Our regional water authority surveys rivers, reservoirs and harbour basins from crewed launches, which can't work in the shallows.
We are tendering, for ourselves and several other authorities, for an uncrewed battery survey boat that carries our multibeam sonar: 100 boats a year.

1. Two people carry it to the water. Ready to survey it weighs 50 kg at most, is no longer than 2.2 m over everything and no wider than 1.1 m. With detachable parts off, it passes a 700 mm door.
2. At survey load it works in 0.4 m of water.
3. It surveys at 2 m/s for 3 hours and can reach 3 m/s to get home. Rated electrical input is 1,850 W.
4. It runs on the packs that we own: 18.5 V, 24.5 Ah, 72 × 92 × 190 mm, 2.6 kg each. One person changes them without tools.
5. Our sonar head has a mounting face of 220 × 130 mm, is 164 mm deep and weighs 6.5 kg. It has four M6 threads on 160 × 80 mm and two 5 mm dowel holes 190 mm apart. It must come out without turning the boat over, and return to the same position.
6. Other instruments may take the sonar's place, up to 60 kg in all.
7. Our satellite receiver needs its two antennas at least 1.2 m apart. The crew ashore needs a camera view ahead and to both sides, and a warning of obstacles ahead.
8. Sealed to IP65; fresh and salt water; 0 to 40 °C.
9. No 12 mm finger may reach a moving blade. A switch outside stops the drives.
10. A 200 N sideways knock at the waterline leaves no permanent damage.
11. Our workshop can replace every electrical unit with hand tools.
12. The price should be in the middle of the market. The maker is a small plastics and light-metal workshop. It has no laminating bay, and large tools must suit 100 boats a year.

## Design

**What the power limit and the packs allow**

The instruments get 6 A at 18.5 V, or 111 W. That leaves 1,739 W of the 1,850 W, which is 47 A for each of two drives. At 80 per cent efficiency each shaft gets 47 × 18.5 × 0.8 = 696 W.

Three packs hold 3 × 18.5 × 24.5 = 1,360 Wh, or 453 W over three hours. If 40 per cent of that reaches the water, the boat may drag 453 × 0.4 / 2 = 91 N at 2 m/s. That is 23 per cent of the weight of a 40 kg boat, which is a fair allowance. A fourth pack feeds only the electronics and lasts 453 / 111 = 4.1 h. Stopping the drives then leaves navigation alive.

**One dry hull and two small floats**

A catamaran keeps its middle free for the sonar. But with 60 kg aboard the boat weighs about 94 kg, so each hull must carry 47 kg. Packs and electronics are then split between two narrow hulls with two sets of hatches. A single hull 650 mm wide still passes the door, but is 1.3 times as wide as the 504 mm hull that I choose, and drags more.

So one hull carries everything, and two short floats stand 439 mm out to steady it. A litre pushed under there rights the boat with 9.8 × 0.439 = 4.3 N·m. Width is 954 mm over the floats. With floats and arms off, 596 mm remains over the lugs that carry them. The hull is 1,800 mm long over its rail, which puts the satellite antennas 1,417 mm apart.

**A well for the sonar**

A head on a pole hangs 164 mm below the keel, where it strikes first. A head bolted up from below means turning the boat over. I put it in a well through the hull, 230 × 140 mm, so it has 5 mm of room on each side and ends flush with a fairing under the keel.

The head hangs from a 4.76 mm aluminium frame that seals on the well's top flange with an O-ring. Two dowels at unequal places let the frame seat one way only. Holes of 5.5 mm would leave it 0.5 mm of play on these 5 mm dowels, so it takes one in a reamed hole of 5.03 mm and the other in a slot 5.06 mm wide along their line. That leaves 0.03 mm at the hole, and over the 205 mm between the dowels a turn of (0.03 + 0.06) / 205 = 0.0004, or 0.025 degrees. The slot also takes the 0.5 mm by which the ABS flange outgrows the frame over 40 K. The dowels are bonded into the flange with a frame laid on as the jig, which holds them upright. The head's own dowels sit in a reamed hole and a slot, so scatter in their spacing does no harm. A hose vents trapped air to the deck.

The worst payload is 60 × 9.81 = 589 N. Over about 740 mm of 3 mm wall that is 0.3 MPa. The thin bottom skin is the weaker link, so a 4 mm cross web at each end of the well carries load to the stringers and the hull's sides.

**Shells without laminate**

Without a laminating bay, the choice is formed ABS or folded aluminium. Aluminium of 1.5 mm weighs 4.1 kg/m² against 3.2 for 3 mm ABS, and doesn't take the double curves of the bow. Vacuum forming also needs only one-sided tools, which suits 100 boats.

The hull is formed over a raised tool, so its inner face is exact where the frames are bonded. The deck and covers use hollow tools. Bulkheads, stringers and webs are laser-cut ABS, which bonds to the shells and expands with them.

**Two thrusters and no rudder**

One propeller with the same disc area as two of 80 mm would be 113 mm across. It hangs 33 mm deeper and still needs a rudder with an actuator. Two thrusters 330 mm apart steer by their difference: 50 N on one side alone turns the boat with 50 × 0.165 = 8 N·m.

Each duct and nozzle is moulded in PA6-GF30, which stands up to grit and gives thin bars in one piece. The intake is cut at 45 degrees, so its opening is 1.4 times the bore's area and pays for the bars across it. Its slots are about 10 mm wide. The guard in the nozzle narrows to 11.5 mm at most.

**Inside the pod**

The motor drives the propeller directly, so there is no gearbox to seal. Rated torque is 0.95 N·m at 7,000 rpm. On a rotor 25 mm across and 54 mm long that asks a shear of 0.95 / (2π × 0.0125² × 0.054) = 18 kPa, which a water-cooled housing should allow. At the 1.4 N·m peak the 3 mm drive pin carries 1.4 / 0.007 = 200 N in each shear plane, or 28 MPa.

Two 8 × 19 × 6 mm ball bearings take the thrust, one for each direction. Two lip seals with grease between them keep the water out. Housings are turned and anodised aluminium. The shaft is stainless, with a hard-chromed seal track. Cradles and propellers are sintered PA12, because 200 cradles and 100 propellers of each hand don't justify more tools.

**Heat and cables**

The hull is sealed, so the motor controllers stand on an aluminium spreader that passes through the keel into the water. ABS grows more than aluminium: over 40 K and half the spreader's 144 mm the difference is about 0.19 mm. A 1.5 mm elastic bed takes that as an eighth of shear.

Motor current leaves through sockets high on the stern, and sleeved cables arch down to the thrusters. No power cable pierces the hull below the waterline. The price is two exposed loops, which bring the length to 1,935 mm. Inside, cables run along both sides through grommets.

Packs, sonar head and satellite receiver are the buyers' own types; controllers, contactor, fuses, camera and antennas are bought too. Diodes stop one pack charging another, and a shunt regulator takes the braking energy that they block.

**Arms that take the knock**

Each float hangs on one bent plate of 5052 aluminium, 3.04 mm thick. A 200 N knock at the waterline acts 138 mm below the float bolts. Across the bolt holes 159 mm of plate remains: 27,600 / (159 × 3.04² / 6) = 113 MPa, against a yield of about 190. A doubler and two webs inside the float spread the load from the bolts.

**Assembly and service**

Frames, well and spreader are bonded into the open hull. The deck gets its fittings on the bench and is then bonded on. The thrusters are built and tested as units and locked onto plates under the stern.

Everything electrical in the hull goes in through the hatches, and comes out the same way. The main opening is 455 × 236 mm and passes both the 270 × 180 mm sonar frame and the battery crate. The packs stand upright and lift out once the knobs, straps and plugs are undone by hand.

**Check against the brief**

- Mass: not shown. The design mass of 40 kg is an estimate; ABS shells may bring it nearer 45 kg, against a limit of 50. The parts must be added up from the model, and frames and plates lightened if they exceed it. Two people carry the boat by its side handles, whose pull on the 3 mm deck has still to be worked out.
- Size: met, with 1,935 mm long, 954 mm wide and 596 mm through the door.
- Water depth: to be tested. I estimate about 0.21 m under the thrusters.
- 2 m/s for 3 h: to be tested, with 91 N of drag allowed. That empties the packs, so a reserve for cold, ageing and the way home must come off it.
- 3 m/s: to be tested. I estimate about 100 N of thrust at 3.5 m/s.
- Electrical input: met at 1,850 W.
- Packs without tools: met.
- Sonar: the fit and removal from above are met; repeat position is to be tested, with 0.03 mm of play at each of the frame's two reamed holes.
- 60 kg payload: not met. I expect the water at the stern to stand about 30 mm below the hull joint, which is to be tested, so this load is for calm water. The brief sets no such limit, so before release either the buyers must accept it or the hull's sides must be raised, which adds mass. How far they must rise for the waves that the buyers work in, and what that does to the mass, the deck and the float arms, has still to be worked out. The model has the sides unraised.
- Antennas: met at 1,417 mm. Camera view: met, as it pans 350 degrees. An ultrasonic sensor at the bow gives the obstacle warning; its range is to be tested against the stopping distance from 3 m/s.
- IP65: to be tested. The hatch seals are squeezed from 7 to 5 mm.
- Salt water and 0 to 40 °C: to be tested. The heat spreader, its ring and the sonar frame are drawn in bare aluminium with stainless screws; they need anodising, which isn't in the model yet. The heat in the closed hull at 40 °C is still to be calculated.
- Finger guard: met, with slots of about 10 mm at the intake and 11.5 mm at the nozzle against 12 mm. Stop switch: met; it opens the contactor of both drives.
- 200 N knock: met in the arm at 113 MPa for a knock at the float's middle. Near the float's ends it also twists the arm. That stress must be added before release, and the plate thickened if the total nears yield; it is then to be tested, as are the float's skin and the hull's lug.
- Replacing electrical units: met for those inside the hull. A motor is changed with its whole thruster, which unplugs on deck. The nuts and screws of the bow and stern fittings are reached at arm's length through windows in the bulkheads; that is to be tested.
- Price: not costed; this must be done, and compared with the market, before release. The moulds for duct and nozzle are the doubtful item at 200 pieces a year each.

Other points stay open. The transom has only 1.3 degrees of draft, so the hull will release stiffly from its tool; its rake must grow unless a trial forming comes off undamaged. The sheet thins at the root of the hull's flange; what is left there must be measured, and thicker sheet used if the lugs need it. From rest a propeller may ask slightly more than rated torque, and the controller allows that for 10 s, then holds the current at 47 A and lets the speed drop.

design.py (build123d, millimetres) builds the pieces and their assembly, and ends with product, the parts list, where each made piece names the folder of its shop programs. Its other words: bodies: what moves as one, the first standing still; joins: how the copies of a body hold; joints: a tree, each at 0 in the pose drawn; after: joints that move first; holds_by: the pair that keeps a setting, or hand, or load; stops: copies that meet at the end of a range; cables: drawn only; order: each copy with the way it comes from, and how far; show: about six seconds of the product at work; stands: false if it is held, hung or bolted down; comes_out: pulls right out; in_place: wound, tied or threaded where it sits; yearly: how many are made in a year; spec: the ratings, loads, sizes and flows of such a product; drives: what moves each axis; tools: tool points with their payload. Part 1 of 4:

FILE: design.py
"""Uncrewed hydrographic survey boat: 1.8 m trimaran with a multibeam sonar in a well and two ducted thrusters.

x runs aft from the tip of the rub rail, y to starboard, z up from the underside of the thrusters.
"""
import math
from functools import cache

from build123d import *
from build123d.topology import SkipClean


LENGTH, SEAM_Z, DECK_Z, KEEL_Z, CHINE_Z = 1800, 340, 388, 90, 108
SHELL, SHELL_INSET, FLANGE_INSET, FLANGE_R, CHINE_R, CREASE_R = 3, 22, 3, 8, 9, 8
DRAWN = 0.8  # off the deck's inner radii: its sheet thins in the hollow tool's corners and stays thick over its edges
RAIL_RUNS = ((75, 38, 0), (850, 10, 0), (1690, 0, 0))  # from the stem: radius, heading at its end, straight after it
BILGE_RUNS, BILGE_NOSE, BILGE_STERN, BILGE_Z = ((24, 26, 0), (1500, 12, 0), (2300, 0, 0)), 66, 1772, 80
BEVEL_RUNS, BEVEL_NOSE, BEVEL_SLOPE = ((20, 40, 0), (620, 5, 200), (700, 0, 0)), 125, 0.4
TUMBLEHOME, STERN_SLOPE = 0.6, 0.85
SHEER = ((0, 348), (100, 367), (300, 380), (700, DECK_Z), (LENGTH, DECK_Z))
BOTTOM_STEP = 80
BOTTOM = [  # keel height, chine height, half width of the keel flat, inner edge of the spray strake
    (330, 334, 3, 30), (241, 268, 3, 44), (177, 229, 4, 66), (142, 198, 6, 86), (125, 176, 10, 102), (115, 158, 17, 112), (108, 144, 26, 118),
    (103, 133, 38, 122), (99, 124, 52, 125), (95, 116, 66, 127), (92, 111, 80, 128), (KEEL_Z, CHINE_Z, 91, 129), (KEEL_Z, CHINE_Z, 94, 129)]
RAIL_HIGH, RAIL_DEEP = 12, 14
BOND_LINE = 0.2  # the adhesive is a gap-filling methacrylate: the hull's inner face is tooled, but under the deck's free side it takes up 1 more

# Hatches: ends, half width, corner cuts (along, across) fore and aft, rim and top height, flat of the top, its bevels' slopes (fore, side, aft)
COVER_WALL, COVER_DRAFT = 2.5, 0.18
MAIN = dict(x=(928, 1505), half=175, cuts=((47, 60), (22, 28)), rim=390, top=453, flat=(981, 1480, 140), slopes=(0.4, 0.6, 0.9),
            coaming=(983, 1478, 138), coaming_cuts=((12, 12), (12, 12)), knobs=[(x, y) for x in (1000, 1462) for y in (-122, 122)])
FORE = dict(x=(431, 796), half=152, cuts=((54, 60), (25, 32)), rim=389.5, top=438, flat=(456, 739, 127), slopes=(0.65, 0.65, 0.26),
            coaming=(458, 737, 125), coaming_cuts=((34, 38), (16, 16)), knobs=[(476, y) for y in (-86, 86)])
COAMING_LAND, COAMING_DRAFT, COAMING_R, COAMING_EDGE_R, BUSH_LAND = 20, 0.15, 9, 6.5, 16
GASKET_WIDE, GASKET_FREE, GASKET_SET, GASKET_EDGE = 9, 7, 5, 1
RIB, RIB_Y = (420, 35, 3), 112  # under the main cover's long sides
BUSH_D, BUSH_FOOT_D, BUSH_FOOT, BUSH_THREAD, BUSH_SHOULDER = 10.1, 17, 11, 13, 3.05
HINGE_AT, HINGE_Y, HINGE_WIDE, HINGE_LEAF, HINGE_OPEN = (805, 398), 88, 36, 5, 90
HINGE_DECK_SCREW, HINGE_COVER_SCREW = 22, 13

# Deck fittings
CAMERA_X, CAMERA_BASE_D, CAMERA_BASE_HIGH, CAMERA_TILT_UP = 607, 128, 24, 35
CAMERA_GASKET_FREE, CAMERA_GASKET, CAMERA_SCREW_R, CAMERA_COLUMN_D, CAMERA_LEAD, CAMERA_LEAD_D = 3, 2, 52, 11, (34, 0), 14
GNSS_AT, GNSS_PAD_R, GNSS_BLEND = ((260, 386), (1677, 396)), 38, 8
ROD_X, ROD_Y, ROD_TOPS = 1700, 144, (713, 964)
DOUBLER, DOUBLER_IN = (62, 116, 4.76), 30  # the plate under a rod antenna, and how far inboard of it its middle lies
WHIP_X, WHIP_Y, WHIP_TOPS = 862, 154, (622, 698)
N_THREAD, TNC_THREAD = 15.875, 11.112  # 5/8-24 and 7/16-28 UNEF
SIDE_HANDLES, BOW_HANDLE_X, HANDLE_FEET, ANCHOR = ((588, 21), (1660, 15)), 361, 124, (42, 21, 7)
GRIP_D, GRIP_OUT, GRIP_LIFT, GRIP_RIBS, WEBBING = 19, 19, 11, 13, (24, 4.5)
HANDLE_PLATE, HANDLE_PLATE_OUT, HANDLE_PLATE_SLOT = (160, 26), 3, (84, 12)  # one plate under both anchors of a handle
PAIR, BACKING = 20, (36, 16, 6.35)  # screws of a handle's anchor or a hinge's leaf, and the plate behind a leaf
LAMP_AT, SWITCH_AT, BUTTON_AT, SOCKET_Y, SOCKET_Z = (400, 24), (816, 16), (810, 20), 160, 369
POD_X, POD_LONG, POD_WIDE, POD_HIGH, HORN_Z, POD_SCREWS = 128, 77, 54, 46, 395, ((62, -11), (62, 11))
POD_LEAD = 44
VENT_Z, BREATHER_Y = 366, -80  # on the deck's stern slope, over the waterline at the greatest payload
DRAIN_Z, DRAIN_FLANGE, DRAIN_BARREL, DRAIN_PITCH = 109, (46, 20, 3), (16, 10), 32  # the drain's socket, and the distance of its two bolts

# Floats and their arms
FLOAT_X, FLOAT_Y, FLOAT_Z, FLOAT_HALF = 1316, 439, 245, 367
FLOAT_RUNS = ((28, 36, 0), (900, 27, 0), (135, 0, 0))
FLOAT_WALL, FLOAT_INSET, FLOAT_ROOT_R, FLOAT_OUT, FLOAT_SEAT = 2, 14, 1, 38, 15
FLOAT_IN, FLOAT_SEAM = 52, 0.1
FLOAT_BOLT_X, FLOAT_BOLT_Z = 50, 319
INSERT_NECK_D, INSERT_PRESS, INSERT_D, INSERT_FLANGE, INSERT_BODY_D, INSERT_LONG, INSERT_THREAD = 16, 0.04, 22, 3, 13, 23.5, 17.5
FLOAT_DOUBLER, FLOAT_DOUBLER_DOWN, DOUBLER_BOND = (140, 36, 3.04), 5, 0.18  # the plate behind the tab's seat, how far below the bolts its middle lies, and its adhesive
FLOAT_WEB_T, FLOAT_WEB_HIGH, FLOAT_NOTCH_AT, FLOAT_NOTCH_R = 3, 176, (32, 29), 12  # the two cross webs in each float, notched at the outer shell's shoulder, where its skin forms thickest
ARM_T, ARM_R, ARM_PAD, ARM_ROOT_Y, ARM_ROOT, ARM_KNEE, ARM_TIP, ARM_TIP_Z = 3.04, 4, 4, 233, 320, 204, 148, 293
ARM_BREAK = 0.3  # the chamfer on its cut edges, left undrawn
EYE_X, EYE_Y, LUG_Y, LUG_WIDE = 104, 280, 298, 284
BRACKET_T, BRACKET_R, BRACKET_LONG, BRACKET_FOOT, BRACKET_DEEP, TIE_Z = 4.76, 5.5, 236, 44, 70, (312, 279)
CROSS_T, CROSS_R, CROSS_Z, CROSS_LIP, CROSS_FLANGE, CROSS_AHEAD, CROSS_EDGE = 3.04, 3.2, (302, 333), 16, 44, 33, 11

# Thrusters; stations are measured aft from the end of the duct
THRUSTER_X, THRUSTER_Y, DUCT_R, DUCT_FOOT, DUCT_WALL, DUCT_DRAFT = 1786, 165, 46, -80, 3, 0.6
DUCT_BEAD, SADDLE_STEP = (0.5, 4), (0.5, 51)  # the bead round the duct's end: high, long; the band along its saddle: how far it stands out, and its top
DUCT_FILLET, BOSS_FILLET = 1.5, 1  # in the corners between its walls, and at the roots of its bosses
NOZZLE_LONG, NOZZLE_LAP, NOZZLE_END_R = 62, 13, 41
GUARD_RINGS, GUARD_BAR, GUARD_DEEP = (13.5, 27), (1.6, 2), 4  # its slots, 11 and 11.5 wide, keep out a finger of 12
INTAKE_BARS, INTAKE_PITCH = 6, 12.5  # slots of 10: what comes in also goes out through the guard
PLATE_FRONT, PLATE_T, PLATE_PLAY = -193, 10, 0.15
PLATE_SCREWS = [(x, y) for x in (-170, -52) for y in (-14, 14)]
PLATE_NOTCH, LOCK_SCREWS, LOCK_Z, END_SCREW_Y, SADDLE_WIDE = (98, 15), (-152, -82), 4.5, 20, 70
PLATE_HEADS, LOCK_THREAD, LOCK_DRILLED = 5.5, 8, 10
PLATE_LAND, PLATE_RELIEF = (144, 38, 4), 0.8  # it bears only round its screws, clear of the hull's untooled edges
BAR, BAR_LONG, BAR_THREAD, BAR_DRILLED = 15.875, 44, 10.5, 12.5
BOOT_Z, BOOT_RISE, BOOT_LONG, BOOT_D, BOOT_COLLAR = 59.5, 25, 93, 18, (22, 3)

# Motor pod, measured aft from its nose
POD_NOSE, POD_R, DOME, TUBE_AT, TUBE_END, SPIGOT = -106, 23.5, 18, 22, 119, 16
NOSE_BORE, STATOR_D, STATOR_AT, STATOR_LONG, WINDING, ROTOR_D = 41, 42, 44, 54, 4, 25
MOUTH, MOUTH_LONG, MOUTH_RAMP, MOUTH_PLAY = 1.6, 8.5, 2.5, 0.15  # the tube's ends are so much wider that an O-ring passes the screw holes untouched
CAP_PLAY, CAP_SCREW, O_GROOVE, O_DEEP, O_BACK = 0.06, 5, 2.65, 1.5, 2
BEARING, SEAL, RELIEF_D, SHAFT_HOLE, TAIL_FLANGE, TAIL_BOSS = (8, 19, 6), (8, 14, 4), 15, 10, 1.5, (26, 15)
SEAL_SPACER = (12, 13.9, 3)  # the room that it keeps between the two lip seals is packed with waterproof grease
CUP_AT, CUP_D, CUP_FLOOR, CUP_FILL, RISE_AT = 12, 18, -12.5, 15, 8  # the potting cup, across the nose cap, and where the tails rise in it
PASSAGE_R, PASSAGE_D, PASSAGE_ANGLE, BUNG = 14.2, 5.5, 26, 6  # one passage for each tail, from the motor's room to the cup's floor
CORE_D, CORE_R, TAIL_D = 6, 3.7, 3.8  # the lead's three cores of 8 mm2 and the circle that they lie on; the winding's three tails of 4 mm2, 2.6 of strands in 0.6 of insulation
SPLICE_AT, SPLICE_LONG, SPLICE_D, SPLICE_R = 40, 40, 7, 4.1  # tails and cores are joined outside the pod, and the splices lie over the duct's roof
JOURNAL_D, TRACK_D, PROP_SEAT_D = 8.005, 7.94, 7  # the bearings' seats are k5; the seals' track is 7.98 with its hard chrome; the lips, 7.6 across, pass the propeller's seat untouched
SHAFT_D, SHAFT_PLAY, PIN_AT, PIN_CHAMFER, THREAD_LONG = 9.525, 0.4, 139, 0.4, 11
HUB_AT, HUB_LONG, HUB_D, NUT_RECESS, PROP_D, PROP_PITCH = 137, 20, (36, 24), (15, 4), 80, 50
VANES, VANE, CAP_SCREWS = (60, 180, 300), (40, 7), (120, 240)
PYLON_WIDE, PYLON_PLAY, PYLON_SCREW_Z, EAR_AT, EAR, EAR_LOW = 14, 0.3, 31.5, (-45, 12.5, 46.5), (60, 35), 28.5
FORE_BEARING, AFT_BEARING, POD_END = TUBE_AT + SPIGOT - BEARING[2], TUBE_END - SPIGOT, TUBE_END + TAIL_FLANGE + TAIL_BOSS[1]

# Frames and sonar well
BULKHEAD_X, BULKHEAD_T, WAY_Y, WAY_Z, WAY_D = (430, 880, 1540), 3, 150, 275, 50
LIMBER_R, LIMBER_Y, SEAM_NOTCH_R = 10, 160, 12
STRINGER_Y, STRINGER_T, STRINGER_TOP, STRINGER_END, WINDOW_Z, GLUE = 137, 8, 180, 1720, 146, 0.15
FOAM_TOP, FOAM_SLICE = 275, 40
BOW_WINDOW, FRAME_WINDOWS = (200, 80, 320), ((220, 150, 275), (200, 44, 143))  # wide, high, height of the middle; a hand reaches the fittings' nuts through them
WELL_X, WELL, WELL_R, WELL_WALL, WELL_TOP, SONAR = 1144, (230, 140), 15, 3, 250, (220, 130)
WELL_RIM, WELL_FLANGE_T, WELL_LIP, WELL_INSERT = 20, 12, 5, (5, 9)
WELL_PLAY, WELL_SEAM, WELL_STRAP = 0.6, 1.5, 30  # room for the scatter of walls that are bent hot, and the strap over each seam; play and seams are filled with adhesive
STRAP_X, STRAP_POCKET_R = WELL[0] / 2 + WELL_WALL, 2.5  # the straps' seats, and the corners of their pockets in the flanges
WEB_T, WEB_WINDOW, WEB_WINDOW_AT, WEB_LIMBER_Y = 4, (60, 70, 15), (60, 170), 90  # the two cross webs that carry the well
WELL_SCREWS = [(x, y) for x in (-90, 0, 90) for y in (-81, 81)] + [(-126, 0), (126, 0)]
WELL_DOWELS, DOWEL_HOLE = [(-50, -83), (70, 83)], 5.1  # bonded into the flange; the frame seats one way round only, on a reamed hole and a slot
SONAR_BOLTS, SONAR_DOWELS, SONAR_PLUG = [(x, y) for x in (-80, 80) for y in (-40, 40)], [(-95, 0), (95, 0)], (-45, 0)
SONAR_DOWEL_DEEP, LOCATING_HOLE, LOCATING_SLOT = 9, 5.03, (7, 5.06)  # the head's dowels are bonded into it; the frame takes one in a reamed hole, the other in a slot along their line
FRAME_T, FAIRING_T, CORD, CORD_GROOVE, SUNK = 4.76, 4, 3, (4, 2.25), 0.15
WELL_SEAL, SONAR_SEAL = (240, 150, 20), (206, 116, 12)  # middle lines: inside the well's screws, outside the sonar's
WELL_VENT = (112.5, -30)  # between the two O-rings, over the gap round the sonar: the air leaves, and the well fills to the waterline
LIFT_X, LIFT_SPAN, LIFT_HIGH, LIFT_D = 92, 96, 45, 10  # the frame's two bow handles

# Trays and what stands on them. Every electric part comes out through a hatch
TRAY_T, TRAY_R, TRAY_WIDE, TRAY_LIP, TRAY_SCREW_IN, EQUIPMENT_TRAY = 1.9, 2, 296, 18, 30, (482, 722)
PACK, PACK_GAP, PACK_LOOP, PACK_SOCKET, STRAP, STRAP_Y, MAT_T = (72, 92, 190), 2, (56, 16, 26), 28, (25, 1.5), 22, 5
BATTERY_X, BATTERY_Z, BATTERY_WALL, BEARER_Y, BEARER_SCREW_X = 1379, 138, 110, 84, 55
SPREADER, SPREADER_LAND, SPREADER_R, SPREADER_THREAD, SPREADER_DRILLED = (144, 130, 13), 18, 24, 6.5, 8
SPREADER_BED = 1.5  # elastic sealant under its land and round its boss: 40 K shear it by an eighth
RING_T, RING_LAP, RING_HOLE, RING_HEAD = 3.04, 3, 3.4, 6.8  # the clamp ring under the keel, how far it laps the boss, and its countersunk holes
RING_THREAD, RING_DRILLED = 5.5, 6.5  # its screws end blind in the spreader
RING_SCREWS = [(a * x, b * y) for a in (-1, 1) for b in (-1, 1) for x, y in ((62, 17), (58, 51), (20, 55))]
PANEL, PANEL_SCREW_UP = (200, 196), 89
BOX_X, BOX, BOX_T, BOX_R, MOUNT_HIGH = 602, (220, 140, 45), 1.52, 1.6, 15
PILLARS = [(x, y) for x in (-100, 100) for y in (-61, 61)]
BOARD, BOARD_R, BOARD_T, BOARD_LIFT, BOARD_X = (104, 62), 3, 1.6, 8, (-76, -10)
BOARD_HOLES = [(x, y) for x in (-47, 47) for y in (-26, 26)]
BOX_WAY, BOX_WAY_UP = (180, 22), 28
FOUR = [(-1, -1), (-1, 1), (1, -1), (1, 1)]
UNITS = {  # what it stands on, size, places there, screw holes (in ears beside the case, or tapped underneath), terminals (x, y, diameter), fins
    "Pack fuse block": ("panel", (120, 50, 38), [(-18, 46)], [(-67, 0), (67, 0)], [(x, 12, 16) for x in (-42, -7, 28)] + [(-9, -15, 12), (46, -15, 12)], 0),
    "Contactor": ("panel", (64, 46, 38), [(-45, -8)], [(-39, 0), (39, 0)], [(18, 6, 14), (-18, 6, 14), (8, -15, 7)], 0),
    "Battery monitor": ("panel", (40, 30, 38), [(-58, -56)], [(-27, 0), (27, 0)], [(-10, 5, 12), (10, 5, 12), (0, -9, 6)], 0),
    "Motor fuse block": ("panel", (64, 46, 38), [(28, -58)], [(-39, 0), (39, 0)], [(-22, 12, 12), (0, 12, 12), (19, -12, 16), (-22, -12, 16), (20, 12, 10)], 0),
    "Shunt regulator": ("panel", (56, 34, 38), [(52, -12)], [(-35, 0), (35, 0)], [(-4, 0, 10)], 0),
    "Control breaker": ("panel", (30, 34, 36), [(78, 40)], [(0, -24), (0, 24)], [(0, 8, 10), (0, -8, 10)], 0),
    "Motor controller": ("spreader", (76, 56, 24), [(0, -31), (0, 31)], [(-48, 0), (48, 0)], [(-16, 13, 16), (16, 13, 16), (0, 19, 6)], 0),
    "Sonar interface": ("frame", (84, 140, 56), [(14, 0)], [(30 * a, 45 * b) for a, b in FOUR], [(15, 0, 16), (-20, -55, 10), (15, -55, 10), (-20, 55, 8)], 0),
    "Satellite receiver": ("box", (42, 100, 10), [(46, 0)], [(0, -40), (0, 40)], [(-12, 42, 6), (-2, 42, 6), (-12, -34, 6), (10, 42, 6)], 0),
    "Radio": ("box", (36, 100, 10), [(88, 0)], [(0, -40), (0, 40)], [(-12, -42, 6), (-12, 42, 6), (-4, -42, 6), (-4, 42, 6), (-10, -8, 6), (-10, -22, 8)], 0),
    "Network switch": ("lid", (74, 76, 28), [(-55, 0)], [(-25, 0), (25, 0)], [(x, -24, 10) for x in (-24, -8, 8, 24)] + [(-24, 24, 8)], 0),
    "Computer": ("lid", (100, 150, 36), [(40, 0)], [(35 * a, 60 * b) for a, b in FOUR], [(-40, 64, 8), (-40, -64, 10), (-20, -64, 8)], 14)}
EARED, WIRED_AT_END = [name for name, row in UNITS.items() if row[0] in ("panel", "spreader")], ["Motor controller"]
TERMINAL, EAR_T, EAR_EDGE, CLINCH_HOLE = 5, 3, 6, 5.4
POWER_PLUGS = {"pack": (38, -12), "sonar": (20, -22), "computer": (-10, -22), "switch": (-24, -22), "control": (-41, 10)}
CONTROL_PLUGS = {"supply": (-34, -22), "contactor": (33, -22), "port drive": (18, -22), "starboard drive": (5, -22), "monitor": (-9, -22), "stop": (-20, 22), "horn": (-4, 22),
                 "port lamp": (-34, 22), "starboard lamp": (-44, 0), "receiver": (34, 22), "radio": (15, 22), "computer": (44, 0)}

SIDES = (-1, 1)  # port, starboard
ON_FLOOR = (Align.CENTER, Align.CENTER, Align.MIN)
HANGING = (Align.CENTER, Align.CENTER, Align.MAX)
FLIP = Rot(180, 0, 0)


# ---------------------------------------------------------------- outlines and seats

def sin(degrees):
    return math.sin(math.radians(degrees))


def cos(degrees):
    return math.cos(math.radians(degrees))


def swing(nose, runs, inset=0):
    """Tangent arcs and straights from a stem on the x axis: three points for an arc, two for a straight."""
    x, y, a, out = nose + inset, 0, 90, []
    for radius, b, straight in runs:
        r = radius - inset
        out.append([(x + r * (sin(a) - sin(t)), y + r * (cos(t) - cos(a))) for t in (a, (a + b) / 2, b)])
        (x, y), a = out[-1][-1], b
        if straight:
            out.append([(x, y), (x + straight * cos(b), y + straight * sin(b))])
            x, y = out[-1][-1]
    return out


def plan(inset, z=0, nose=0, runs=RAIL_RUNS, stern=None, corner=32):
    """A boat-shaped outline at height z."""
    stem, *sides = swing(nose, runs, inset)
    (x, y), end, r = sides[-1][-1], stern or LENGTH - inset, max(corner - inset, 5)
    with BuildSketch() as outline:
        with BuildLine():
            ThreePointArc((stem[2][0], -stem[2][1]), stem[0], stem[2])
            for s in SIDES:
                for run in sides:
                    (ThreePointArc if len(run) == 3 else Line)(*[(u, s * v) for u, v in run])
                Line((x, s * y), (end - r, s * y))
                RadiusArc((end - r, s * y), (end, s * (y - r)), s * r)
            Line((end, y - r), (end, r - y))
        make_face()
    return Pos(0, 0, z) * upward(outline.face())


def upward(face):
    return face if face.normal_at().Z > 0 else -face


def polygon(points, radius=0, z=0):
    with BuildSketch() as outline:
        Polygon(*points, align=None)
        if radius:
            fillet(outline.vertices(), radius)
    return Pos(0, 0, z) * upward(outline.face())


def octagon(x0, x1, half, cuts, inset, radius, z=0):
    """A rectangle with cut corners, drawn in by inset."""
    (a, b), (c, d) = cuts
    corners = [Vector(p) for p in ((x0, b - half), (x0 + a, -half), (x1 - c, -half), (x1, d - half), (x1, half - d), (x1 - c, half), (x0 + a, half), (x0, half - b))]
    inward = [Vector(0, 0, 1).cross(q - p).normalized() for p, q in zip(corners, corners[1:] + corners[:1])]
    return polygon([tuple(p + (m + n) * (inset / (1 + m.dot(n))))[:2] for p, m, n in zip(corners, inward[-1:] + inward, inward)], radius, z)


def offset_points(points, by):
    """The corners of an open polyline, moved to its right."""
    path = [Vector(p) for p in points]
    out = [(q - p).normalized().cross(Vector(0, 0, 1)) for p, q in zip(path, path[1:])]
    return [p + (m + n) * (by / (1 + m.dot(n))) for p, m, n in zip(path, out[:1] + out, out + out[-1:])]


def creases(solid, least=8):
    """The edges at which two faces meet at an angle."""
    sides = {}
    for face in solid.faces():
        for edge in face.edges():
            sides.setdefault(edge, []).append(face)
    return [e for e, f in sides.items() if len(f) == 2 and f[0].normal_at(e @ 0.5).get_angle(f[1].normal_at(e @ 0.5)) > least]


def level(edges, z):
    return [e for e in edges if all(abs((e @ t).Z - z) < 0.01 for t in (0, 0.5, 1))]


def seat(origin, normal, along):
    return Plane(origin, along, normal).location


def deck_seat(x, y=0):
    """On the crown of the deck."""
    (x0, z0), (x1, z1) = next(pair for pair in zip(SHEER, SHEER[1:]) if x < pair[1][0])
    slope = (z1 - z0) / (x1 - x0)
    return seat((x, y, z0 + slope * (x - x0)), (-slope, 0, 1), (1, 0, slope))


def bevel_seat(x, out, side):
    """On the bevel of the deck, so far outboard of its upper edge; y points outboard."""
    edge = next(e for e in plan(0, DECK_Z, BEVEL_NOSE, BEVEL_RUNS).edges() if e.center().Y * side > 20 and ((e @ 0).X - x) * ((e @ 1).X - x) < 0)
    t = (x - (edge @ 0).X) / ((edge @ 1).X - (edge @ 0).X)
    along = edge % t * math.copysign(1, (edge % t).X * side)
    outboard = Vector(0, 0, 1).cross(along)
    return seat(edge @ t + (outboard - Vector(0, 0, BEVEL_SLOPE)) * out, outboard * BEVEL_SLOPE + Vector(0, 0, 1), along)


HALF_BEAM = swing(0, RAIL_RUNS)[-1][-1][1]
FLARE = (HALF_BEAM - SHELL_INSET - swing(0, BILGE_RUNS)[-1][-1][1]) / (SEAM_Z - BILGE_Z)
RAKE = (LENGTH - SHELL_INSET - BILGE_STERN) / (SEAM_Z - BILGE_Z)


def side_y(z):
    return HALF_BEAM - SHELL_INSET - FLARE * (SEAM_Z - z)


def transom_seat(z):
    return seat((BILGE_STERN + RAKE * (z - BILGE_Z), 0, z), (1, 0, -RAKE), (0, 1, 0))


def stern_seat(z, y=0):
    """On the deck's stern slope."""
    return seat((LENGTH - SHELL_INSET - STERN_SLOPE * (z - SEAM_Z - SHELL), y, z), (1, 0, STERN_SLOPE), (0, 1, 0))


def pairs(places):
    return [p * Pos(s * PAIR / 2, 0, 0) for p in places for s in SIDES]


def under(places, depth=SHELL):
    """The same seats on the other face of a wall."""
    return [p * Pos(0, 0, -depth) * FLIP for p in places]


def raised(places, by):
    return [p * Pos(0, 0, by) for p in places]


SIDE_HANDLE_SEATS = [bevel_seat(x, out, s) for x, out in SIDE_HANDLES for s in SIDES]
BOW_HANDLE_SEAT = deck_seat(BOW_HANDLE_X) * Rot(0, 0, 90)
HANDLE_SEATS = SIDE_HANDLE_SEATS + [BOW_HANDLE_SEAT]
ANCHORS = [Pos(s * HANDLE_FEET / 2, 0, 0) for s in SIDES]
FOOT_SEATS = [p * a for p in HANDLE_SEATS for a in ANCHORS]
HINGES = [Pos(HINGE_AT[0], s * HINGE_Y, HINGE_AT[1]) for s in SIDES]
HINGE_DECK_SEAT = Pos(HINGE_DECK_SCREW, 0, DECK_Z - HINGE_AT[1]) * Rot(0, 0, 90)
HINGE_COVER_SEAT = seat((FORE["x"][1] - COVER_DRAFT * (HINGE_AT[1] + HINGE_COVER_SCREW - FORE["rim"]) - HINGE_AT[0], 0, HINGE_COVER_SCREW), (1, 0, COVER_DRAFT), (0, 1, 0))
HINGE_DECK_SEATS, HINGE_COVER_SEATS = ([h * s for h in HINGES] for s in (HINGE_DECK_SEAT, HINGE_COVER_SEAT))
GNSS_SEATS = [Pos(x, 0, z) for x, z in GNSS_AT]
ROD_SEATS = [Pos(ROD_X, s * ROD_Y, DECK_Z) for s in SIDES]
WHIP_SEATS = [Pos(WHIP_X, s * WHIP_Y, DECK_Z) for s in SIDES]
LAMP_SEATS = [bevel_seat(*LAMP_AT, s) for s in SIDES]
SWITCH_SEAT, BUTTON_SEAT = bevel_seat(*SWITCH_AT, 1), bevel_seat(*BUTTON_AT, -1)
SOCKET_SEATS = [stern_seat(SOCKET_Z, s * SOCKET_Y) for s in SIDES]
POD_SEAT = deck_seat(POD_X)
DRAIN_SEAT, VENT_SEAT, BREATHER_SEAT = transom_seat(DRAIN_Z), stern_seat(VENT_Z), stern_seat(VENT_Z, BREATHER_Y)
DRAIN_HOLES = [Pos(s * DRAIN_PITCH / 2, 0, 0) for s in SIDES]
DRAIN_BOLTS = [DRAIN_SEAT * p for p in DRAIN_HOLES]
SPREADER_SEAT = Pos(BATTERY_X, 0, KEEL_Z)
RING_SEATS = [SPREADER_SEAT * Pos(x, y, 0) * FLIP for x, y in RING_SCREWS]
THRUSTER_Z = DUCT_R + DUCT_BEAD[0]
THRUSTERS = [Pos(THRUSTER_X, s * THRUSTER_Y, THRUSTER_Z) for s in SIDES]
PLATE_TOP = CHINE_Z - THRUSTER_Z
EYES = [Pos(FLOAT_X + e * EYE_X, s * EYE_Y, 0) for s in SIDES for e in SIDES]
TIE_SEATS = [seat((FLOAT_X, s * side_y(z), z), (0, s, -FLARE), (1, 0, 0)) for s in SIDES for z in TIE_Z]
CAMERA_SCREWS = [Rot(0, 0, a) * Pos(CAMERA_SCREW_R, 0, 0) for a in (60, 180, 300)]


def coaming_top(hatch):
    return hatch["top"] - COVER_WALL - GASKET_SET


KNOB_SEATS = [Pos(x, y, h["top"]) for h in (MAIN, FORE) for x, y in h["knobs"]]
BUSH_SEATS = [Pos(x, y, coaming_top(h)) for h in (MAIN, FORE) for x, y in h["knobs"]]

# Drilled holes of the shells: seats on the outer face, and the drill
HULL_HOLES = [([Pos(WELL_X + x, y, KEEL_Z) * FLIP for x, y in WELL_SCREWS] + RING_SEATS + DRAIN_BOLTS, 4.5),
              ([t * Pos(x, y, PLATE_TOP) * FLIP for t in THRUSTERS for x, y in PLATE_SCREWS], 5.5),
              (TIE_SEATS, 6.6), ([DRAIN_SEAT], DRAIN_BARREL[0] + 0.5), ([e * Pos(0, 0, SEAM_Z) for e in EYES], 9)]
DECK_HOLES = [(pairs(FOOT_SEATS + HINGE_DECK_SEATS), 5.5), (GNSS_SEATS + ROD_SEATS + [BUTTON_SEAT], 16.5), (WHIP_SEATS + LAMP_SEATS + [SWITCH_SEAT, VENT_SEAT, BREATHER_SEAT], 12.5),
              (SOCKET_SEATS, 20.5), (BUSH_SEATS, 10.2), ([POD_SEAT * Pos(x, y, 0) for x, y in POD_SCREWS], 3.9), ([POD_SEAT * Pos(POD_LEAD, 0, 0)], 10), ([e * Pos(0, 0, SEAM_Z + SHELL) for e in EYES], 9)]
MAIN_HOLES = [(KNOB_SEATS[:4], 6.6)]
FORE_HOLES = [(KNOB_SEATS[4:], 6.6), (pairs(HINGE_COVER_SEATS), 5.5), ([Pos(CAMERA_X, 0, FORE["top"]) * p for p in CAMERA_SCREWS], 4.5),
              ([Pos(CAMERA_X, 0, FORE["top"]) * Pos(CAMERA_LEAD)], CAMERA_LEAD_D)]
FLOAT_HOLES = [([Pos(s * FLOAT_BOLT_X, FLOAT_BOLT_Z - FLOAT_Z, FLOAT_SEAT) for s in SIDES], INSERT_NECK_D + 0.5)]


def drilled(table, wall):
    """The drills of a table of holes, as a list of cylinders."""
    return [Solid.make_cylinder(d / 2, wall + 2, Plane(p * Pos(0, 0, -wall - 1))) for places, d in table for p in places]


# ---------------------------------------------------------------- hull, deck and covers

def bottom_section(x, keel, chine, flat, strake):
    bend = 0.35 * (strake - flat)
    with BuildLine(Plane.YZ.offset(x)) as line:
        Line((-flat, keel), (flat, keel))
        for s in SIDES:
            Bezier((s * flat, keel), (s * (flat + bend), keel), (s * (strake - bend), chine), (s * strake, chine))
            Polyline((s * strake, chine), (s * 300, chine), (s * 300, 400))
        Line((300, 400), (-300, 400))
    return Wire(line.edges())


@cache
def hull_body(wall):
    """Flared topsides on a V bottom with spray strakes; with a wall, the room inside."""
    rows, sections = BOTTOM + BOTTOM[-1:] * 11, []
    for k, (keel, chine, flat, strake) in enumerate(rows):
        fore, aft = max(k - 1, 0), min(k + 1, len(rows) - 1)
        lift = [wall * math.hypot(1, (rows[aft][i] - rows[fore][i]) / (aft - fore) / BOTTOM_STEP) for i in (0, 1)]
        shift = wall * math.tan(math.atan(1.3 * (chine - keel) / (strake - flat)) / 2)
        sections.append(bottom_section(k * BOTTOM_STEP, keel + lift[0], chine + lift[1], flat - 0.7 * shift, strake - shift))
    skin = wall * math.hypot(1, FLARE)
    with BuildPart() as body:
        loft([plan(skin, BILGE_Z, BILGE_NOSE, BILGE_RUNS, BILGE_STERN - skin, 14), plan(SHELL_INSET + skin, SEAM_Z, corner=SHELL_INSET + 14)], ruled=True)
        add(Solid.make_loft(sections), mode=Mode.INTERSECT)
        fillet([e for e in creases(body.solid()) if e.center().Z < SEAM_Z - 1], CHINE_R - wall)
    return body.solid()


@cache
def hull_plug(wall):
    """The hull's body under a slab that forms its flange."""
    z = SEAM_Z - SHELL + wall
    with BuildPart() as plug:
        add(hull_body(wall))
        with Locations((LENGTH / 2, 0, z)):
            Box(LENGTH + 120 + wall, 720 + wall, 20, align=ON_FLOOR)
        fillet(plug.faces().filter_by(Plane.XY).filter_by(lambda f: f.inner_wires())[0].inner_wires()[0].edges(), FLANGE_R + wall)
    return plug.solid()


def lug(side):
    return polygon([(FLOAT_X + e * w / 2, side * y) for e, w, y in ((-1, ARM_ROOT, ARM_ROOT_Y), (1, ARM_ROOT, ARM_ROOT_Y), (1, LUG_WIDE, LUG_Y), (-1, LUG_WIDE, LUG_Y))], 10)


@cache
def flange_outline():
    """The bonded flange, with a lug for each float arm."""
    with BuildSketch() as outline:
        add([plan(FLANGE_INSET), lug(-1), lug(1)])
        fillet([v for v in outline.vertices() if abs(abs(v.Y) - HALF_BEAM + FLANGE_INSET) < 0.01 and abs(v.X - FLOAT_X) < ARM_ROOT], 5)
    return outline.face()


def well_outline(grow=0):
    with BuildSketch() as outline:
        RectangleRounded(WELL[0] + 2 * grow, WELL[1] + 2 * grow, WELL_R + grow)
    return outline.face()


def spreader_outline(inset=0):
    with BuildSketch() as outline:
        RectangleRounded(SPREADER[0] - 2 * inset, SPREADER[1] - 2 * inset, SPREADER_R - inset)
    return outline.face()


def keel_openings():
    """For the sonar well and for the heat spreader's boss"""
    return [Pos(WELL_X, 0, 0) * well_outline(), Pos(BATTERY_X, 0, 0) * spreader_outline(SPREADER_LAND - SPREADER_BED)]


@cache
def make_hull():
    with BuildPart() as hull:
        add(hull_plug(0))
        add(hull_plug(SHELL), mode=Mode.SUBTRACT)
        extrude(flange_outline(), SEAM_Z - GLUE, (0, 0, 1), mode=Mode.INTERSECT)
        extrude(keel_openings(), CHINE_Z, (0, 0, 1), mode=Mode.SUBTRACT)
        add(drilled(HULL_HOLES, SHELL), mode=Mode.SUBTRACT)
    return hull.part


@cache
def deck_body(wall, drawn=0):
    """Sides that lean in, a bevel, a crown that falls to the bow, and a sloping stern."""
    def ring(z):
        rise = z - SEAM_Z - SHELL
        inset = SHELL_INSET + TUMBLEHOME * rise
        return plan(inset + wall * math.hypot(1, TUMBLEHOME), z, stern=LENGTH - SHELL_INSET - STERN_SLOPE * rise - wall * math.hypot(1, STERN_SLOPE), corner=max(50, inset + 12))
    drop = wall * math.hypot(1, BEVEL_SLOPE)
    with BuildPart() as body:
        loft([ring(SEAM_Z - 5), ring(DECK_Z + 2)], ruled=True)
        loft([plan(rise / BEVEL_SLOPE, DECK_Z + rise - drop, BEVEL_NOSE, BEVEL_RUNS, 2 * LENGTH) for rise in (-60, 4)], ruled=True, mode=Mode.INTERSECT)
        with BuildSketch(Plane.XZ):
            with BuildLine():
                FilletPolyline(*[(x, z - wall) for x, z in SHEER], radius=300)
                Polyline((LENGTH, DECK_Z - wall), (LENGTH, 300), (0, 300), (0, SHEER[0][1] - wall))
            make_face()
        extrude(amount=300, both=True, mode=Mode.INTERSECT)
        fillet([e for e in creases(body.solid()) if e.center().Z > SEAM_Z], CREASE_R - wall - drawn)
    return body.solid()


def coaming_outline(hatch, inset, z=0, radius=12):
    return octagon(*hatch["coaming"], hatch["coaming_cuts"], inset, radius, z)


def hatch_opening(hatch, z=0, grow=0):
    """Its corners leave land for the knobs' bushes."""
    cuts = [(along + BUSH_LAND, across + BUSH_LAND) for along, across in hatch["coaming_cuts"]]
    return octagon(*hatch["coaming"], cuts, COAMING_LAND - grow, 12 + grow, z)


@cache
def deck_plug(wall):
    """The deck's body with its coamings and antenna pads, on a slab that forms its flange."""
    z, drawn = SEAM_Z + SHELL - wall, DRAWN if wall else 0
    with BuildPart() as plug:
        add(deck_body(wall, drawn))
        for hatch in (MAIN, FORE):
            top, low = coaming_top(hatch), DECK_Z - 14
            with BuildPart() as coaming:
                loft([coaming_outline(hatch, wall - COAMING_DRAFT * (top - h), h, 12 - wall + COAMING_DRAFT * (top - h)) for h in (low, top - wall)], ruled=True)
                fillet(level(coaming.edges(), top - wall), COAMING_EDGE_R - wall - drawn)
            fillet([e for e in plug.edges(Select.NEW) if e.center().Z < DECK_Z + 1 and e.center().Z > low + 1], COAMING_R + wall - drawn)
        for x, top in GNSS_AT:
            with BuildPart() as pad:
                with Locations((x, 0, top - wall)):
                    Cone(GNSS_PAD_R - 0.41 * wall + 16, GNSS_PAD_R - 0.41 * wall, 16, align=HANGING)
                fillet(level(pad.edges(), top - wall), GNSS_BLEND - wall - drawn)
            fillet([e for e in creases(plug.solid(), 20) if abs(e.center().X - x) < 2 * GNSS_PAD_R and e.center().Z > top - 20 and abs(e.center().Y) < 2 * GNSS_PAD_R], GNSS_BLEND + wall - drawn)
        with Locations((LENGTH / 2, 0, z)):
            Box(LENGTH + 120 + wall, 720 + wall, 20, align=HANGING)
        fillet(plug.faces().filter_by(Plane.XY).filter_by(lambda f: abs(f.center().Z - z) < 0.01)[0].inner_wires()[0].edges(), FLANGE_R + wall - drawn)
    return plug.solid()


@cache
def make_deck():
    with BuildPart() as deck:
        add(deck_plug(0))
        add(deck_plug(SHELL), mode=Mode.SUBTRACT)
        extrude(flange_outline(), 500, (0, 0, 1), mode=Mode.INTERSECT)
        for hatch in (MAIN, FORE):
            extrude(hatch_opening(hatch, DECK_Z), 80, (0, 0, 1), mode=Mode.SUBTRACT)
        add(drilled(DECK_HOLES, SHELL), mode=Mode.SUBTRACT)
    return deck.part


def cover_body(hatch, wall):
    """Eight leaning sides under a hipped top; it runs on 12 below the rim."""
    low, top, (x0, x1, half) = hatch["rim"] - 12, hatch["top"], hatch["flat"]

    def roof(z):
        fore, side, aft = [(top - z - wall * math.hypot(1, slope)) / slope for slope in hatch["slopes"]]
        return polygon([(x0 - fore, -half - side), (x1 + aft, -half - side), (x1 + aft, half + side), (x0 - fore, half + side)], z=z)
    with BuildPart() as body:
        loft([octagon(*hatch["x"], hatch["half"], hatch["cuts"], COVER_DRAFT * (z - hatch["rim"]) + wall * math.hypot(1, COVER_DRAFT), 10 - wall, z) for z in (low, top + 1)], ruled=True)
        loft([roof(low - 1), roof(top - wall)], ruled=True, mode=Mode.INTERSECT)
        fillet([e for e in creases(body.solid()) if e.center().Z > hatch["rim"]], 5 - wall)
    return body.solid()


def cover(hatch, holes):
    with BuildPart() as shell:
        add(cover_body(hatch, 0))
        split(bisect_by=Plane.XY.offset(hatch["rim"]))
        add(cover_body(hatch, COVER_WALL), mode=Mode.SUBTRACT)
        add(drilled(holes, COVER_WALL), mode=Mode.SUBTRACT)
    return shell.part


def make_main_cover():
    return cover(MAIN, MAIN_HOLES)


def make_fore_cover():
    return cover(FORE, FORE_HOLES)


def make_cover_rib():
    """Bonded on edge under the main cover, beside the gasket; x is along the boat, y up"""
    long, deep, thick = RIB
    with BuildPart() as rib:
        with BuildSketch():
            Polygon((-long / 2, 0), (-long / 2, -10), (60 - long / 2, -deep), (long / 2 - 60, -deep), (long / 2, -10), (long / 2, 0), align=None)
        extrude(amount=thick)
    return rib.part


def hatch_gasket(hatch):
    """A soft D seal at its free height; it runs inboard of the knobs' bushes."""
    path = hatch_opening(hatch, grow=GASKET_EDGE + GASKET_WIDE / 2).outer_wire()
    r, spring = GASKET_WIDE / 2, GASKET_FREE - GASKET_WIDE / 2
    with BuildPart() as gasket:
        with BuildSketch(Plane(path @ 0, Vector(0, 0, 1).cross(path % 0), path % 0)):
            with BuildLine():
                Polyline((-r, spring), (-r, 0), (r, 0), (r, spring))
                ThreePointArc((r, spring), (0, GASKET_FREE), (-r, spring))
            make_face()
        sweep(path=path)
    return gasket.part


def make_main_gasket():
    return hatch_gasket(MAIN)


def make_fore_gasket():
    return hatch_gasket(FORE)


def edge_trim(outer, inner, slot, flange, high):
    """U-section rubber trim round a flange, about z = 0."""
    with BuildPart() as trim:
        extrude(outer, high / 2, (0, 0, 1), both=True)
        fillet(trim.edges().filter_by(lambda e: abs(e.center().Z) > 1), high / 2 - 1.5)
        extrude(inner, high, (0, 0, 1), both=True, mode=Mode.SUBTRACT)
        extrude(slot, flange, (0, 0, 1), both=True, mode=Mode.SUBTRACT)
    return trim.part


def rub_rail(end):
    with BuildPart() as rail:
        add(edge_trim(plan(0), plan(RAIL_DEEP), plan(FLANGE_INSET), SHELL, RAIL_HIGH))
        split(bisect_by=Plane((FLOAT_X + end * (ARM_ROOT / 2 + 3), 0, 0), z_dir=(end, 0, 0)))
    return rail.part


def make_fore_rail():
    return rub_rail(-1)


def make_aft_rail():
    return rub_rail(1)


# ---------------------------------------------------------------- floats: x along, y up, z out from the seam

def float_outline(inset, z=0, top=1, bottom=1):
    """Pointed at both ends; top and bottom squeeze its two halves."""
    runs = swing(-FLOAT_HALF, FLOAT_RUNS, inset)
    with BuildSketch() as outline:
        with BuildLine():
            for e in SIDES:
                for k in (top, -bottom):
                    for run in runs:
                        ThreePointArc(*[(e * x, k * y) for x, y in run])
            for k in (top, -bottom):
                Line(*[(e * runs[-1][-1][0], k * runs[-1][-1][1]) for e in SIDES])
        make_face()
    return Pos(0, 0, z) * upward(outline.face())


FLOAT_TOP = swing(-FLOAT_HALF, FLOAT_RUNS)[-1][-1][1]
ARM_Z = SEAM_Z + SHELL + ARM_PAD


def float_section(inset, z, top, bottom, skin):
    """A smooth outline of the float's body, between the heights top and bottom, drawn in by skin."""
    runs = swing(-FLOAT_HALF, FLOAT_RUNS, FLOAT_INSET)
    (tip, _), (shoulder, high) = runs[0][0], runs[-1][-1]
    middle = (top + bottom) / 4
    with BuildLine(Plane.XY.offset(z)) as line:
        for y in (top - inset, bottom + inset):
            nose, rise = tip + inset, y - middle
            poles = offset_points([(shoulder, y), (shoulder - 48, y), (nose + 50, middle + 0.48 * rise), (nose + 6, middle + 0.12 * rise), (nose + 1.6, middle + 0.084 * rise),
                                   (nose, middle + 0.04 * rise), (nose, middle)], -math.copysign(skin, rise))
            Line(*[(e * poles[0].X, poles[0].Y) for e in SIDES])
            for e in SIDES:
                for run in (poles[:4], poles[3:]):
                    Bezier(*[(e * p.X, p.Y) for p in run])
    return Wire(line.edges())


def tab_outline(grow, z):
    """The arm's tab as it lies on the float."""
    low, high = ARM_TIP_Z - FLOAT_Z, ARM_Z - FLOAT_Z
    lean = (ARM_KNEE - ARM_TIP) / 2 / (high - low)
    return polygon([(e * (ARM_TIP / 2 + lean * (y - low) + grow * math.hypot(1, lean)), y) for e, y in ((-1, low - grow), (1, low - grow), (1, 150), (-1, 150))], 8 + grow, z)


@cache
def float_plug(wall, bulge):
    """Half a float on a slab that forms its flange. The outer half has a flat seat for the arm's tab."""
    high, skin, sink = FLOAT_TOP - FLOAT_INSET, wall * (0.8 if bulge == FLOAT_OUT else 0.95), 0.64 * wall
    with BuildPart() as plug:
        add(Solid.make_loft([float_section(0, -sink, high, -high, skin), float_section(16, bulge + 2 - sink, 32, 22 - high, skin)], ruled=True))
        with BuildSketch(Plane.XZ):
            with BuildLine():
                FilletPolyline((-FLOAT_HALF, 5 - wall), (-235, bulge - wall), (235, bulge - wall), (FLOAT_HALF, 5 - wall), radius=400 - wall)
                Polyline((FLOAT_HALF, 5 - wall), (FLOAT_HALF, -10), (-FLOAT_HALF, -10), (-FLOAT_HALF, 5 - wall))
            make_face()
        extrude(amount=150, both=True, mode=Mode.INTERSECT)
        fillet([e for e in creases(plug.solid(), 12) if e.center().Z > 4], 8 - wall)
        if bulge == FLOAT_OUT:
            loft([polygon([(-w, 50), (w, 50), (w, y), (-w, y)], 8 - wall, z) for w, y, z in
                  ((94 - wall, high - 1 - wall, -sink), (84 - wall, high - 8 - wall, FLOAT_SEAT + 2))], ruled=True)
            loft([tab_outline(2 + 0.6 * wall, FLOAT_SEAT - wall), tab_outline(17 + 0.6 * wall, FLOAT_SEAT + 30 - wall)], ruled=True, mode=Mode.SUBTRACT)
        with Locations((0, 0, FLOAT_WALL - wall)):
            Box(2 * FLOAT_HALF + 80 + wall, 2 * FLOAT_TOP + 80 + wall, 20, align=HANGING)
        fillet(plug.faces().filter_by(Plane.XY).filter_by(lambda f: f.inner_wires())[0].inner_wires()[0].edges(), FLOAT_ROOT_R + wall)
    return plug.solid()


@cache
def float_flange():
    """Notched where the arm crosses it."""
    with BuildSketch() as outline:
        add(float_outline(FLANGE_INSET))
        with Locations((0, ARM_Z - FLOAT_Z - 0.5 + 20)):
            RectangleRounded(ARM_KNEE + 14, 40, 4, mode=Mode.SUBTRACT)
    return outline.face()


def float_shell(bulge, holes, seam=0):
    with BuildPart() as shell:
        add(float_plug(0, bulge))
        add(float_plug(FLOAT_WALL, bulge), mode=Mode.SUBTRACT)
        extrude(Pos(0, 0, seam) * float_flange(), 80, (0, 0, 1), mode=Mode.INTERSECT)
        if holes:
            add(drilled(holes, FLOAT_WALL), mode=Mode.SUBTRACT)
    return shell.part


def make_float_outer_shell():
    return float_shell(FLOAT_OUT, FLOAT_HOLES, FLOAT_SEAM)


def make_float_inner_shell():
    return float_shell(FLOAT_IN, [])


def make_float_trim():
    with BuildPart() as trim:
        add(edge_trim(float_outline(0), float_outline(FLOAT_INSET - 2.5), float_outline(FLANGE_INSET), FLOAT_WALL, 9))
        with Locations((0, FLOAT_TOP, 0)):
            Box(ARM_KNEE + 14, 60, 20, mode=Mode.SUBTRACT)
    return trim.part

# ---------------------------------------------------------------- standard parts

def turned(*profile):
    """A body of revolution about z through (radius, z); a third number is the radius of the arc that arrives there."""
    with BuildPart() as body:
        with BuildSketch(Plane.XZ):
            with BuildLine():
                for a, b in zip(profile, profile[1:] + profile[:1]):
                    RadiusArc(a[:2], b[:2], b[2]) if len(b) == 3 else Line(a[:2], b)
            make_face()
        revolve(axis=Axis.Z)
    return body.part


def ring(bore, outside, high):
    return turned((bore / 2, 0), (outside / 2, 0), (outside / 2, high), (bore / 2, high))


def hexagon(across, z0, z1, bore=0):
    with BuildPart() as body:
        with BuildSketch(Plane.XY.offset(z0)):
            RegularPolygon(across / 2, 6, major_radius=False)
            if bore:
                Circle(bore / 2, mode=Mode.SUBTRACT)
        extrude(amount=z1 - z0)
    return body.part


def socket_screw(d, length, head, top, key):
    with BuildPart() as screw:
        add(turned((0, -length), (0.39 * d, -length), (d / 2, 0.11 * d - length), *head, (0, top)))
        add(hexagon(key, top - 0.45 * d, top), mode=Mode.SUBTRACT)
    return screw.part


@cache
def cap_screw(d, length):
    """ISO 4762"""
    r, key = {3: (2.75, 2.5), 4: (3.5, 3), 5: (4.25, 4), 6: (5, 5)}[d]
    return socket_screw(d, length, [(d / 2, 0), (r, 0), (r, 0.9 * d), (r - 0.1 * d, d)], d, key)


@cache
def button_screw(d, length):
    """ISO 7380"""
    r, key = {3: (2.85, 2), 4: (3.8, 2.5), 5: (4.75, 3), 6: (5.25, 4)}[d]
    return socket_screw(d, length, [(d / 2, 0), (r, 0), (r, 0.08 * d), (0.4 * d, 0.55 * d, -1.1 * d)], 0.55 * d, key)


@cache
def sunk_screw(d, length):
    """ISO 10642"""
    return socket_screw(d, length, [(d / 2, -0.62 * d), (1.12 * d, 0)], 0, {3: 2, 4: 2.5, 5: 3}[d])


@cache
def tapping_screw(d, length):
    with BuildPart() as screw:
        add(turned((0, -length), (0.1 * d, -length), (d / 2, 0.8 * d - length), (d / 2, 0), (0.95 * d, 0), (0.95 * d, 0.45 * d), (0.6 * d, 0.82 * d, -d), (0, 0.82 * d)))
        for turn in (0, 90):
            with Locations((0, 0, 0.82 * d)):
                Box(d, 0.2 * d, 0.8 * d, rotation=(0, 0, turn), mode=Mode.SUBTRACT)
    return screw.part


def hex_bolt(d, length, across, head):
    """ISO 4017"""
    with BuildPart() as bolt:
        add(hexagon(across, 0, head))
        add(turned((0, 0), (across, 0), (across / 2, head), (0, head)), mode=Mode.INTERSECT)
        add(turned((0, -length), (d / 2 - 0.6, -length), (d / 2, 0.6 - length), (d / 2, 0), (0, 0)))
    return bolt.part


def lock_nut(d):
    """ISO 10511"""
    across, body, high = {4: (7, 3.2, 5), 6: (10, 5.2, 7)}[d]
    with BuildPart() as nut:
        add([hexagon(across, 0, body, d), turned((d / 2, body), (0.47 * across, body), (0.4 * across, high), (d / 2, high))])
    return nut.part


def heat_insert(d, length):
    return turned((d / 2, -length), (d / 2 + 0.5, -length), (d / 2 + 0.5, 0), (d / 2, 0))


def clinch_nut(d, shank, body, high):
    return turned((d / 2, -0.9), (shank / 2, -0.9), (shank / 2, 0), (body / 2, 0), (body / 2, high), (d / 2, high))


def dowel(d, length):
    """ISO 2338"""
    return turned((0, 0), (0.4 * d, 0), (d / 2, 0.1 * d), (d / 2, length - 0.1 * d), (0.4 * d, length), (0, length))


def o_ring(bore, cord):
    with BuildPart() as seal:
        Torus((bore + cord) / 2, cord / 2)
    return seal.part


def grommet(hole, wall):
    """z = 0 is the wall's near face."""
    r, bore = hole / 2, hole / 2 - 2
    return turned((bore, -1.5), (r + 1.5, -1.5), (r + 1.5, 0), (r, 0), (r, wall), (r + 1.5, wall), (r + 1.5, wall + 1.5), (bore, wall + 1.5))


def panel_nut(d):
    return hexagon(d + 5, 0, 4, d)


def stud(d, length):
    """The start of a profile: a threaded stem under the panel's face."""
    return (0, -length), (d / 2 - 0.5, -length), (d / 2, 0.5 - length), (d / 2, 0)


# ---------------------------------------------------------------- deck fittings

def handle(bow, lean):
    """Webbing in a ribbed rubber grip. At rest it bows out by bow, in a plane that leans up by lean; a hand swings it upright."""
    reach, r, (wide, thick) = HANDLE_FEET / 2 + 8, GRIP_D / 2, WEBBING
    with BuildPart() as body:
        with BuildLine(Plane(Pos(0, GRIP_OUT, GRIP_LIFT) * Rot(lean, 0, 0)), mode=Mode.PRIVATE) as path:
            ThreePointArc((-reach, 0), (0, bow), (reach, 0))
        arc = path.edge()
        grip = arc.trim(0.15, 0.85)
        sweep(Plane(grip @ 0, z_dir=grip % 0) * Face(Wire.make_circle(r)), grip)
        for k in range(GRIP_RIBS):
            t = (k + 0.75) / (GRIP_RIBS + 0.5)
            with Locations(Plane(grip @ t, z_dir=grip % t)):
                add(turned((0, -2.6), (r - 0.5, -2.6), (r + 1.5, -1.2), (r + 1.5, 1.2), (r - 0.5, 2.6), (0, 2.6)))
        for s, start, end in ((-1, 0.16, 0.03), (1, 0.84, 0.97)):  # the webbing leaves the grip, and folds back under its anchor
            fold, along_x = Vector(s * (reach + 12), ANCHOR[1] / 2 + 6, thick + 1), Vector(1, 0, 0)
            stations = ((arc @ start, arc % start, r - 1, r - 1), (arc @ end, (arc % end + along_x / 2).normalized(), r + 0.5, r - 1), (fold, along_x, 5, thick))
            loft([Plane(at, Vector(0, 0, 1) - way * way.Z, way) * Face(Wire([Edge.make_ellipse(high, across)])) for at, way, high, across in stations])
            with Locations((s * (HANDLE_FEET / 2 + 6), ANCHOR[1] / 2, 0)):
                Box(wide, 14, thick, align=(Align.CENTER, Align.MIN, Align.MIN))
    return body.part


def make_side_handle():
    return handle(24, -6)


def make_bow_handle():
    return handle(35, 60)


def make_handle_anchor():
    long, wide, high = ANCHOR
    with BuildPart() as anchor:
        with BuildSketch():
            RectangleRounded(long, wide, wide / 2 - 2)
        extrude(amount=high)
        fillet(anchor.edges().group_by(Axis.Z)[-1], 2.5)
        with Locations(pairs([Pos(0, 0, 0)])):
            Cylinder(2.75, 2 * high, mode=Mode.SUBTRACT)
    return anchor.part


def make_handle_plate():
    """It ties a handle's two anchors and spreads their pull over the deck; tapped M5"""
    with BuildPart() as plate:
        with BuildSketch():
            with Locations((0, -HANDLE_PLATE_OUT)):
                RectangleRounded(*HANDLE_PLATE, 8)
                SlotOverall(*HANDLE_PLATE_SLOT, mode=Mode.SUBTRACT)
            with Locations(pairs(ANCHORS)):
                Circle(2.5, mode=Mode.SUBTRACT)
        extrude(amount=BACKING[2])
    return plate.part


def make_backing_plate():
    """Tapped twice M5"""
    with BuildPart() as plate:
        with BuildSketch():
            RectangleRounded(*BACKING[:2], 3)
            with GridLocations(PAIR, 0, 2, 1):
                Circle(2.5, mode=Mode.SUBTRACT)
        extrude(amount=BACKING[2])
    return plate.part


def make_knob():
    """Star knob, M6"""
    with BuildPart() as knob:
        add(turned(*stud(6, 12), (8, 0), (6, 3), (6, 7), (15, 8), (16, 11), (13, 14), (0, 15)))
        with PolarLocations(18, 6), Locations((0, 0, 10)):
            Cylinder(5.5, 12, mode=Mode.SUBTRACT)
    return knob.part


def make_knob_bush():
    """Blind M6; its neck sets how far the gasket is squeezed"""
    foot = -SHELL - BUSH_FOOT
    return turned((0, foot), (BUSH_FOOT_D / 2 - 0.5, foot), (BUSH_FOOT_D / 2, foot + 0.5), (BUSH_FOOT_D / 2, -BUSH_SHOULDER), (BUSH_D / 2, -BUSH_SHOULDER), (BUSH_D / 2, GASKET_SET - 0.5),
                  (BUSH_D / 2 - 0.5, GASKET_SET), (3, GASKET_SET), (3, GASKET_SET - BUSH_THREAD), (2.5, GASKET_SET - BUSH_THREAD),
                  (2.5, GASKET_SET - BUSH_THREAD - 2), (0, GASKET_SET - BUSH_THREAD - 3.5))


@cache
def make_hinge_cover_leaf():
    with BuildPart() as leaf:
        with Locations(HINGE_COVER_SEAT * Pos(0, -3, 0)):
            Box(HINGE_WIDE, 22, HINGE_LEAF, align=ON_FLOOR)
        with Locations((-4, 0, 1)):
            Box(8, HINGE_WIDE / 2 - 0.4, 6)
        Cylinder(5, HINGE_WIDE / 2 - 0.4, rotation=(90, 0, 0))
        Cylinder(2.05, HINGE_WIDE, rotation=(90, 0, 0), mode=Mode.SUBTRACT)
        with Locations(pairs([HINGE_COVER_SEAT])):
            Cylinder(2.75, 4 * HINGE_LEAF, mode=Mode.SUBTRACT)
    return leaf.part


def make_hinge_deck_leaf():
    """With its pin, and a rib that stops the open cover."""
    floor = DECK_Z - HINGE_AT[1]
    with BuildPart() as leaf:
        with BuildSketch(Plane.XZ):
            Circle(5)
            Polygon((-3, floor), (12, floor), (12, floor + HINGE_LEAF), (3, 4), (-3, 0), align=None)
        extrude(amount=HINGE_WIDE / 2, both=True)
        Box(26, HINGE_WIDE / 2, 30, mode=Mode.SUBTRACT)
        Cylinder(2, HINGE_WIDE, rotation=(90, 0, 0))
        with Locations(HINGE_DECK_SEAT * Pos(0, 3, 0)):
            Box(HINGE_WIDE, 22, HINGE_LEAF, align=ON_FLOOR)
        with Locations((16, 0, floor)):
            Box(8, 6, 20, align=ON_FLOOR)
        with Locations(Rot(0, HINGE_OPEN, 0) * HINGE_COVER_SEAT * Pos(0, 0, HINGE_LEAF)):
            Box(8, 40, 10, align=HANGING, mode=Mode.SUBTRACT)
        with Locations(pairs([HINGE_DECK_SEAT])):
            Cylinder(2.75, 4 * HINGE_LEAF, mode=Mode.SUBTRACT)
    return leaf.part


def make_satellite_antenna():
    """A radome on a base ring"""
    return turned(*stud(16, 14), (32, 0), (34, 2), (34, 7), (33, 7), (33, 8), (34, 8), (34, 11), (29, 16, -5), (0, 18))


def make_rod_socket():
    """N bulkhead jack: 5/8-24 on top, M16 x 1 through the deck"""
    with BuildPart() as jack:
        add([turned(*stud(16, 14), (13, 0), (13, 2), (N_THREAD / 2, 2), (N_THREAD / 2, 15), (0, 15)), hexagon(19, 2, 6)])
    return jack.part


def make_rod_doubler():
    """It spreads a knock on the antenna over the deck"""
    with BuildPart() as plate:
        with BuildSketch():
            with Locations((0, DOUBLER_IN)):
                RectangleRounded(*DOUBLER[:2], 18)
            Circle(8.25, mode=Mode.SUBTRACT)
        extrude(amount=DOUBLER[2])
    return plate.part


ROD_FOOT, ROD_SLEEVE, WHIP_FOOT, WHIP_PLUG = 7, 102, 5, 24


def make_rod_sleeve():
    """Its waist is a spring under a sheath."""
    coils = [(8.5, z, -7) for z in range(32, 75, 6)]
    return turned((0, 16), (N_THREAD / 2, 16), (N_THREAD / 2, ROD_FOOT), (10, ROD_FOOT), (10, 24), (8.5, 26), *coils, (10, 76), (10, ROD_SLEEVE), (0, ROD_SLEEVE))


def rod(top):
    high = top - DECK_Z
    return turned((0, ROD_SLEEVE), (9.5, ROD_SLEEVE), (9.5, high - 22), (11, high - 22), (11, high - 2), (9, high, -2), (0, high))


def make_whip_socket():
    """TNC bulkhead jack, 7/16-28 on top"""
    with BuildPart() as jack:
        add([turned(*stud(12, 12), (10, 0), (10, 1.5), (TNC_THREAD / 2, 1.5), (TNC_THREAD / 2, 12), (0, 12)), hexagon(15, 1.5, 4.5)])
    return jack.part


def whip(*upper):
    return turned((0, 13), (TNC_THREAD / 2, 13), (TNC_THREAD / 2, WHIP_FOOT), (7, WHIP_FOOT), *upper)


def make_whip_plug():
    """The short whip's bare TNC plug"""
    return whip((7, 15), (5.5, 16), (5.5, WHIP_PLUG), (0, WHIP_PLUG))


def make_short_whip():
    high = WHIP_TOPS[0] - DECK_Z
    return turned((0, WHIP_PLUG), (6.5, WHIP_PLUG), (6, 150), (3.2, 185), (2.6, high - 1), (1.6, high), (0, high))
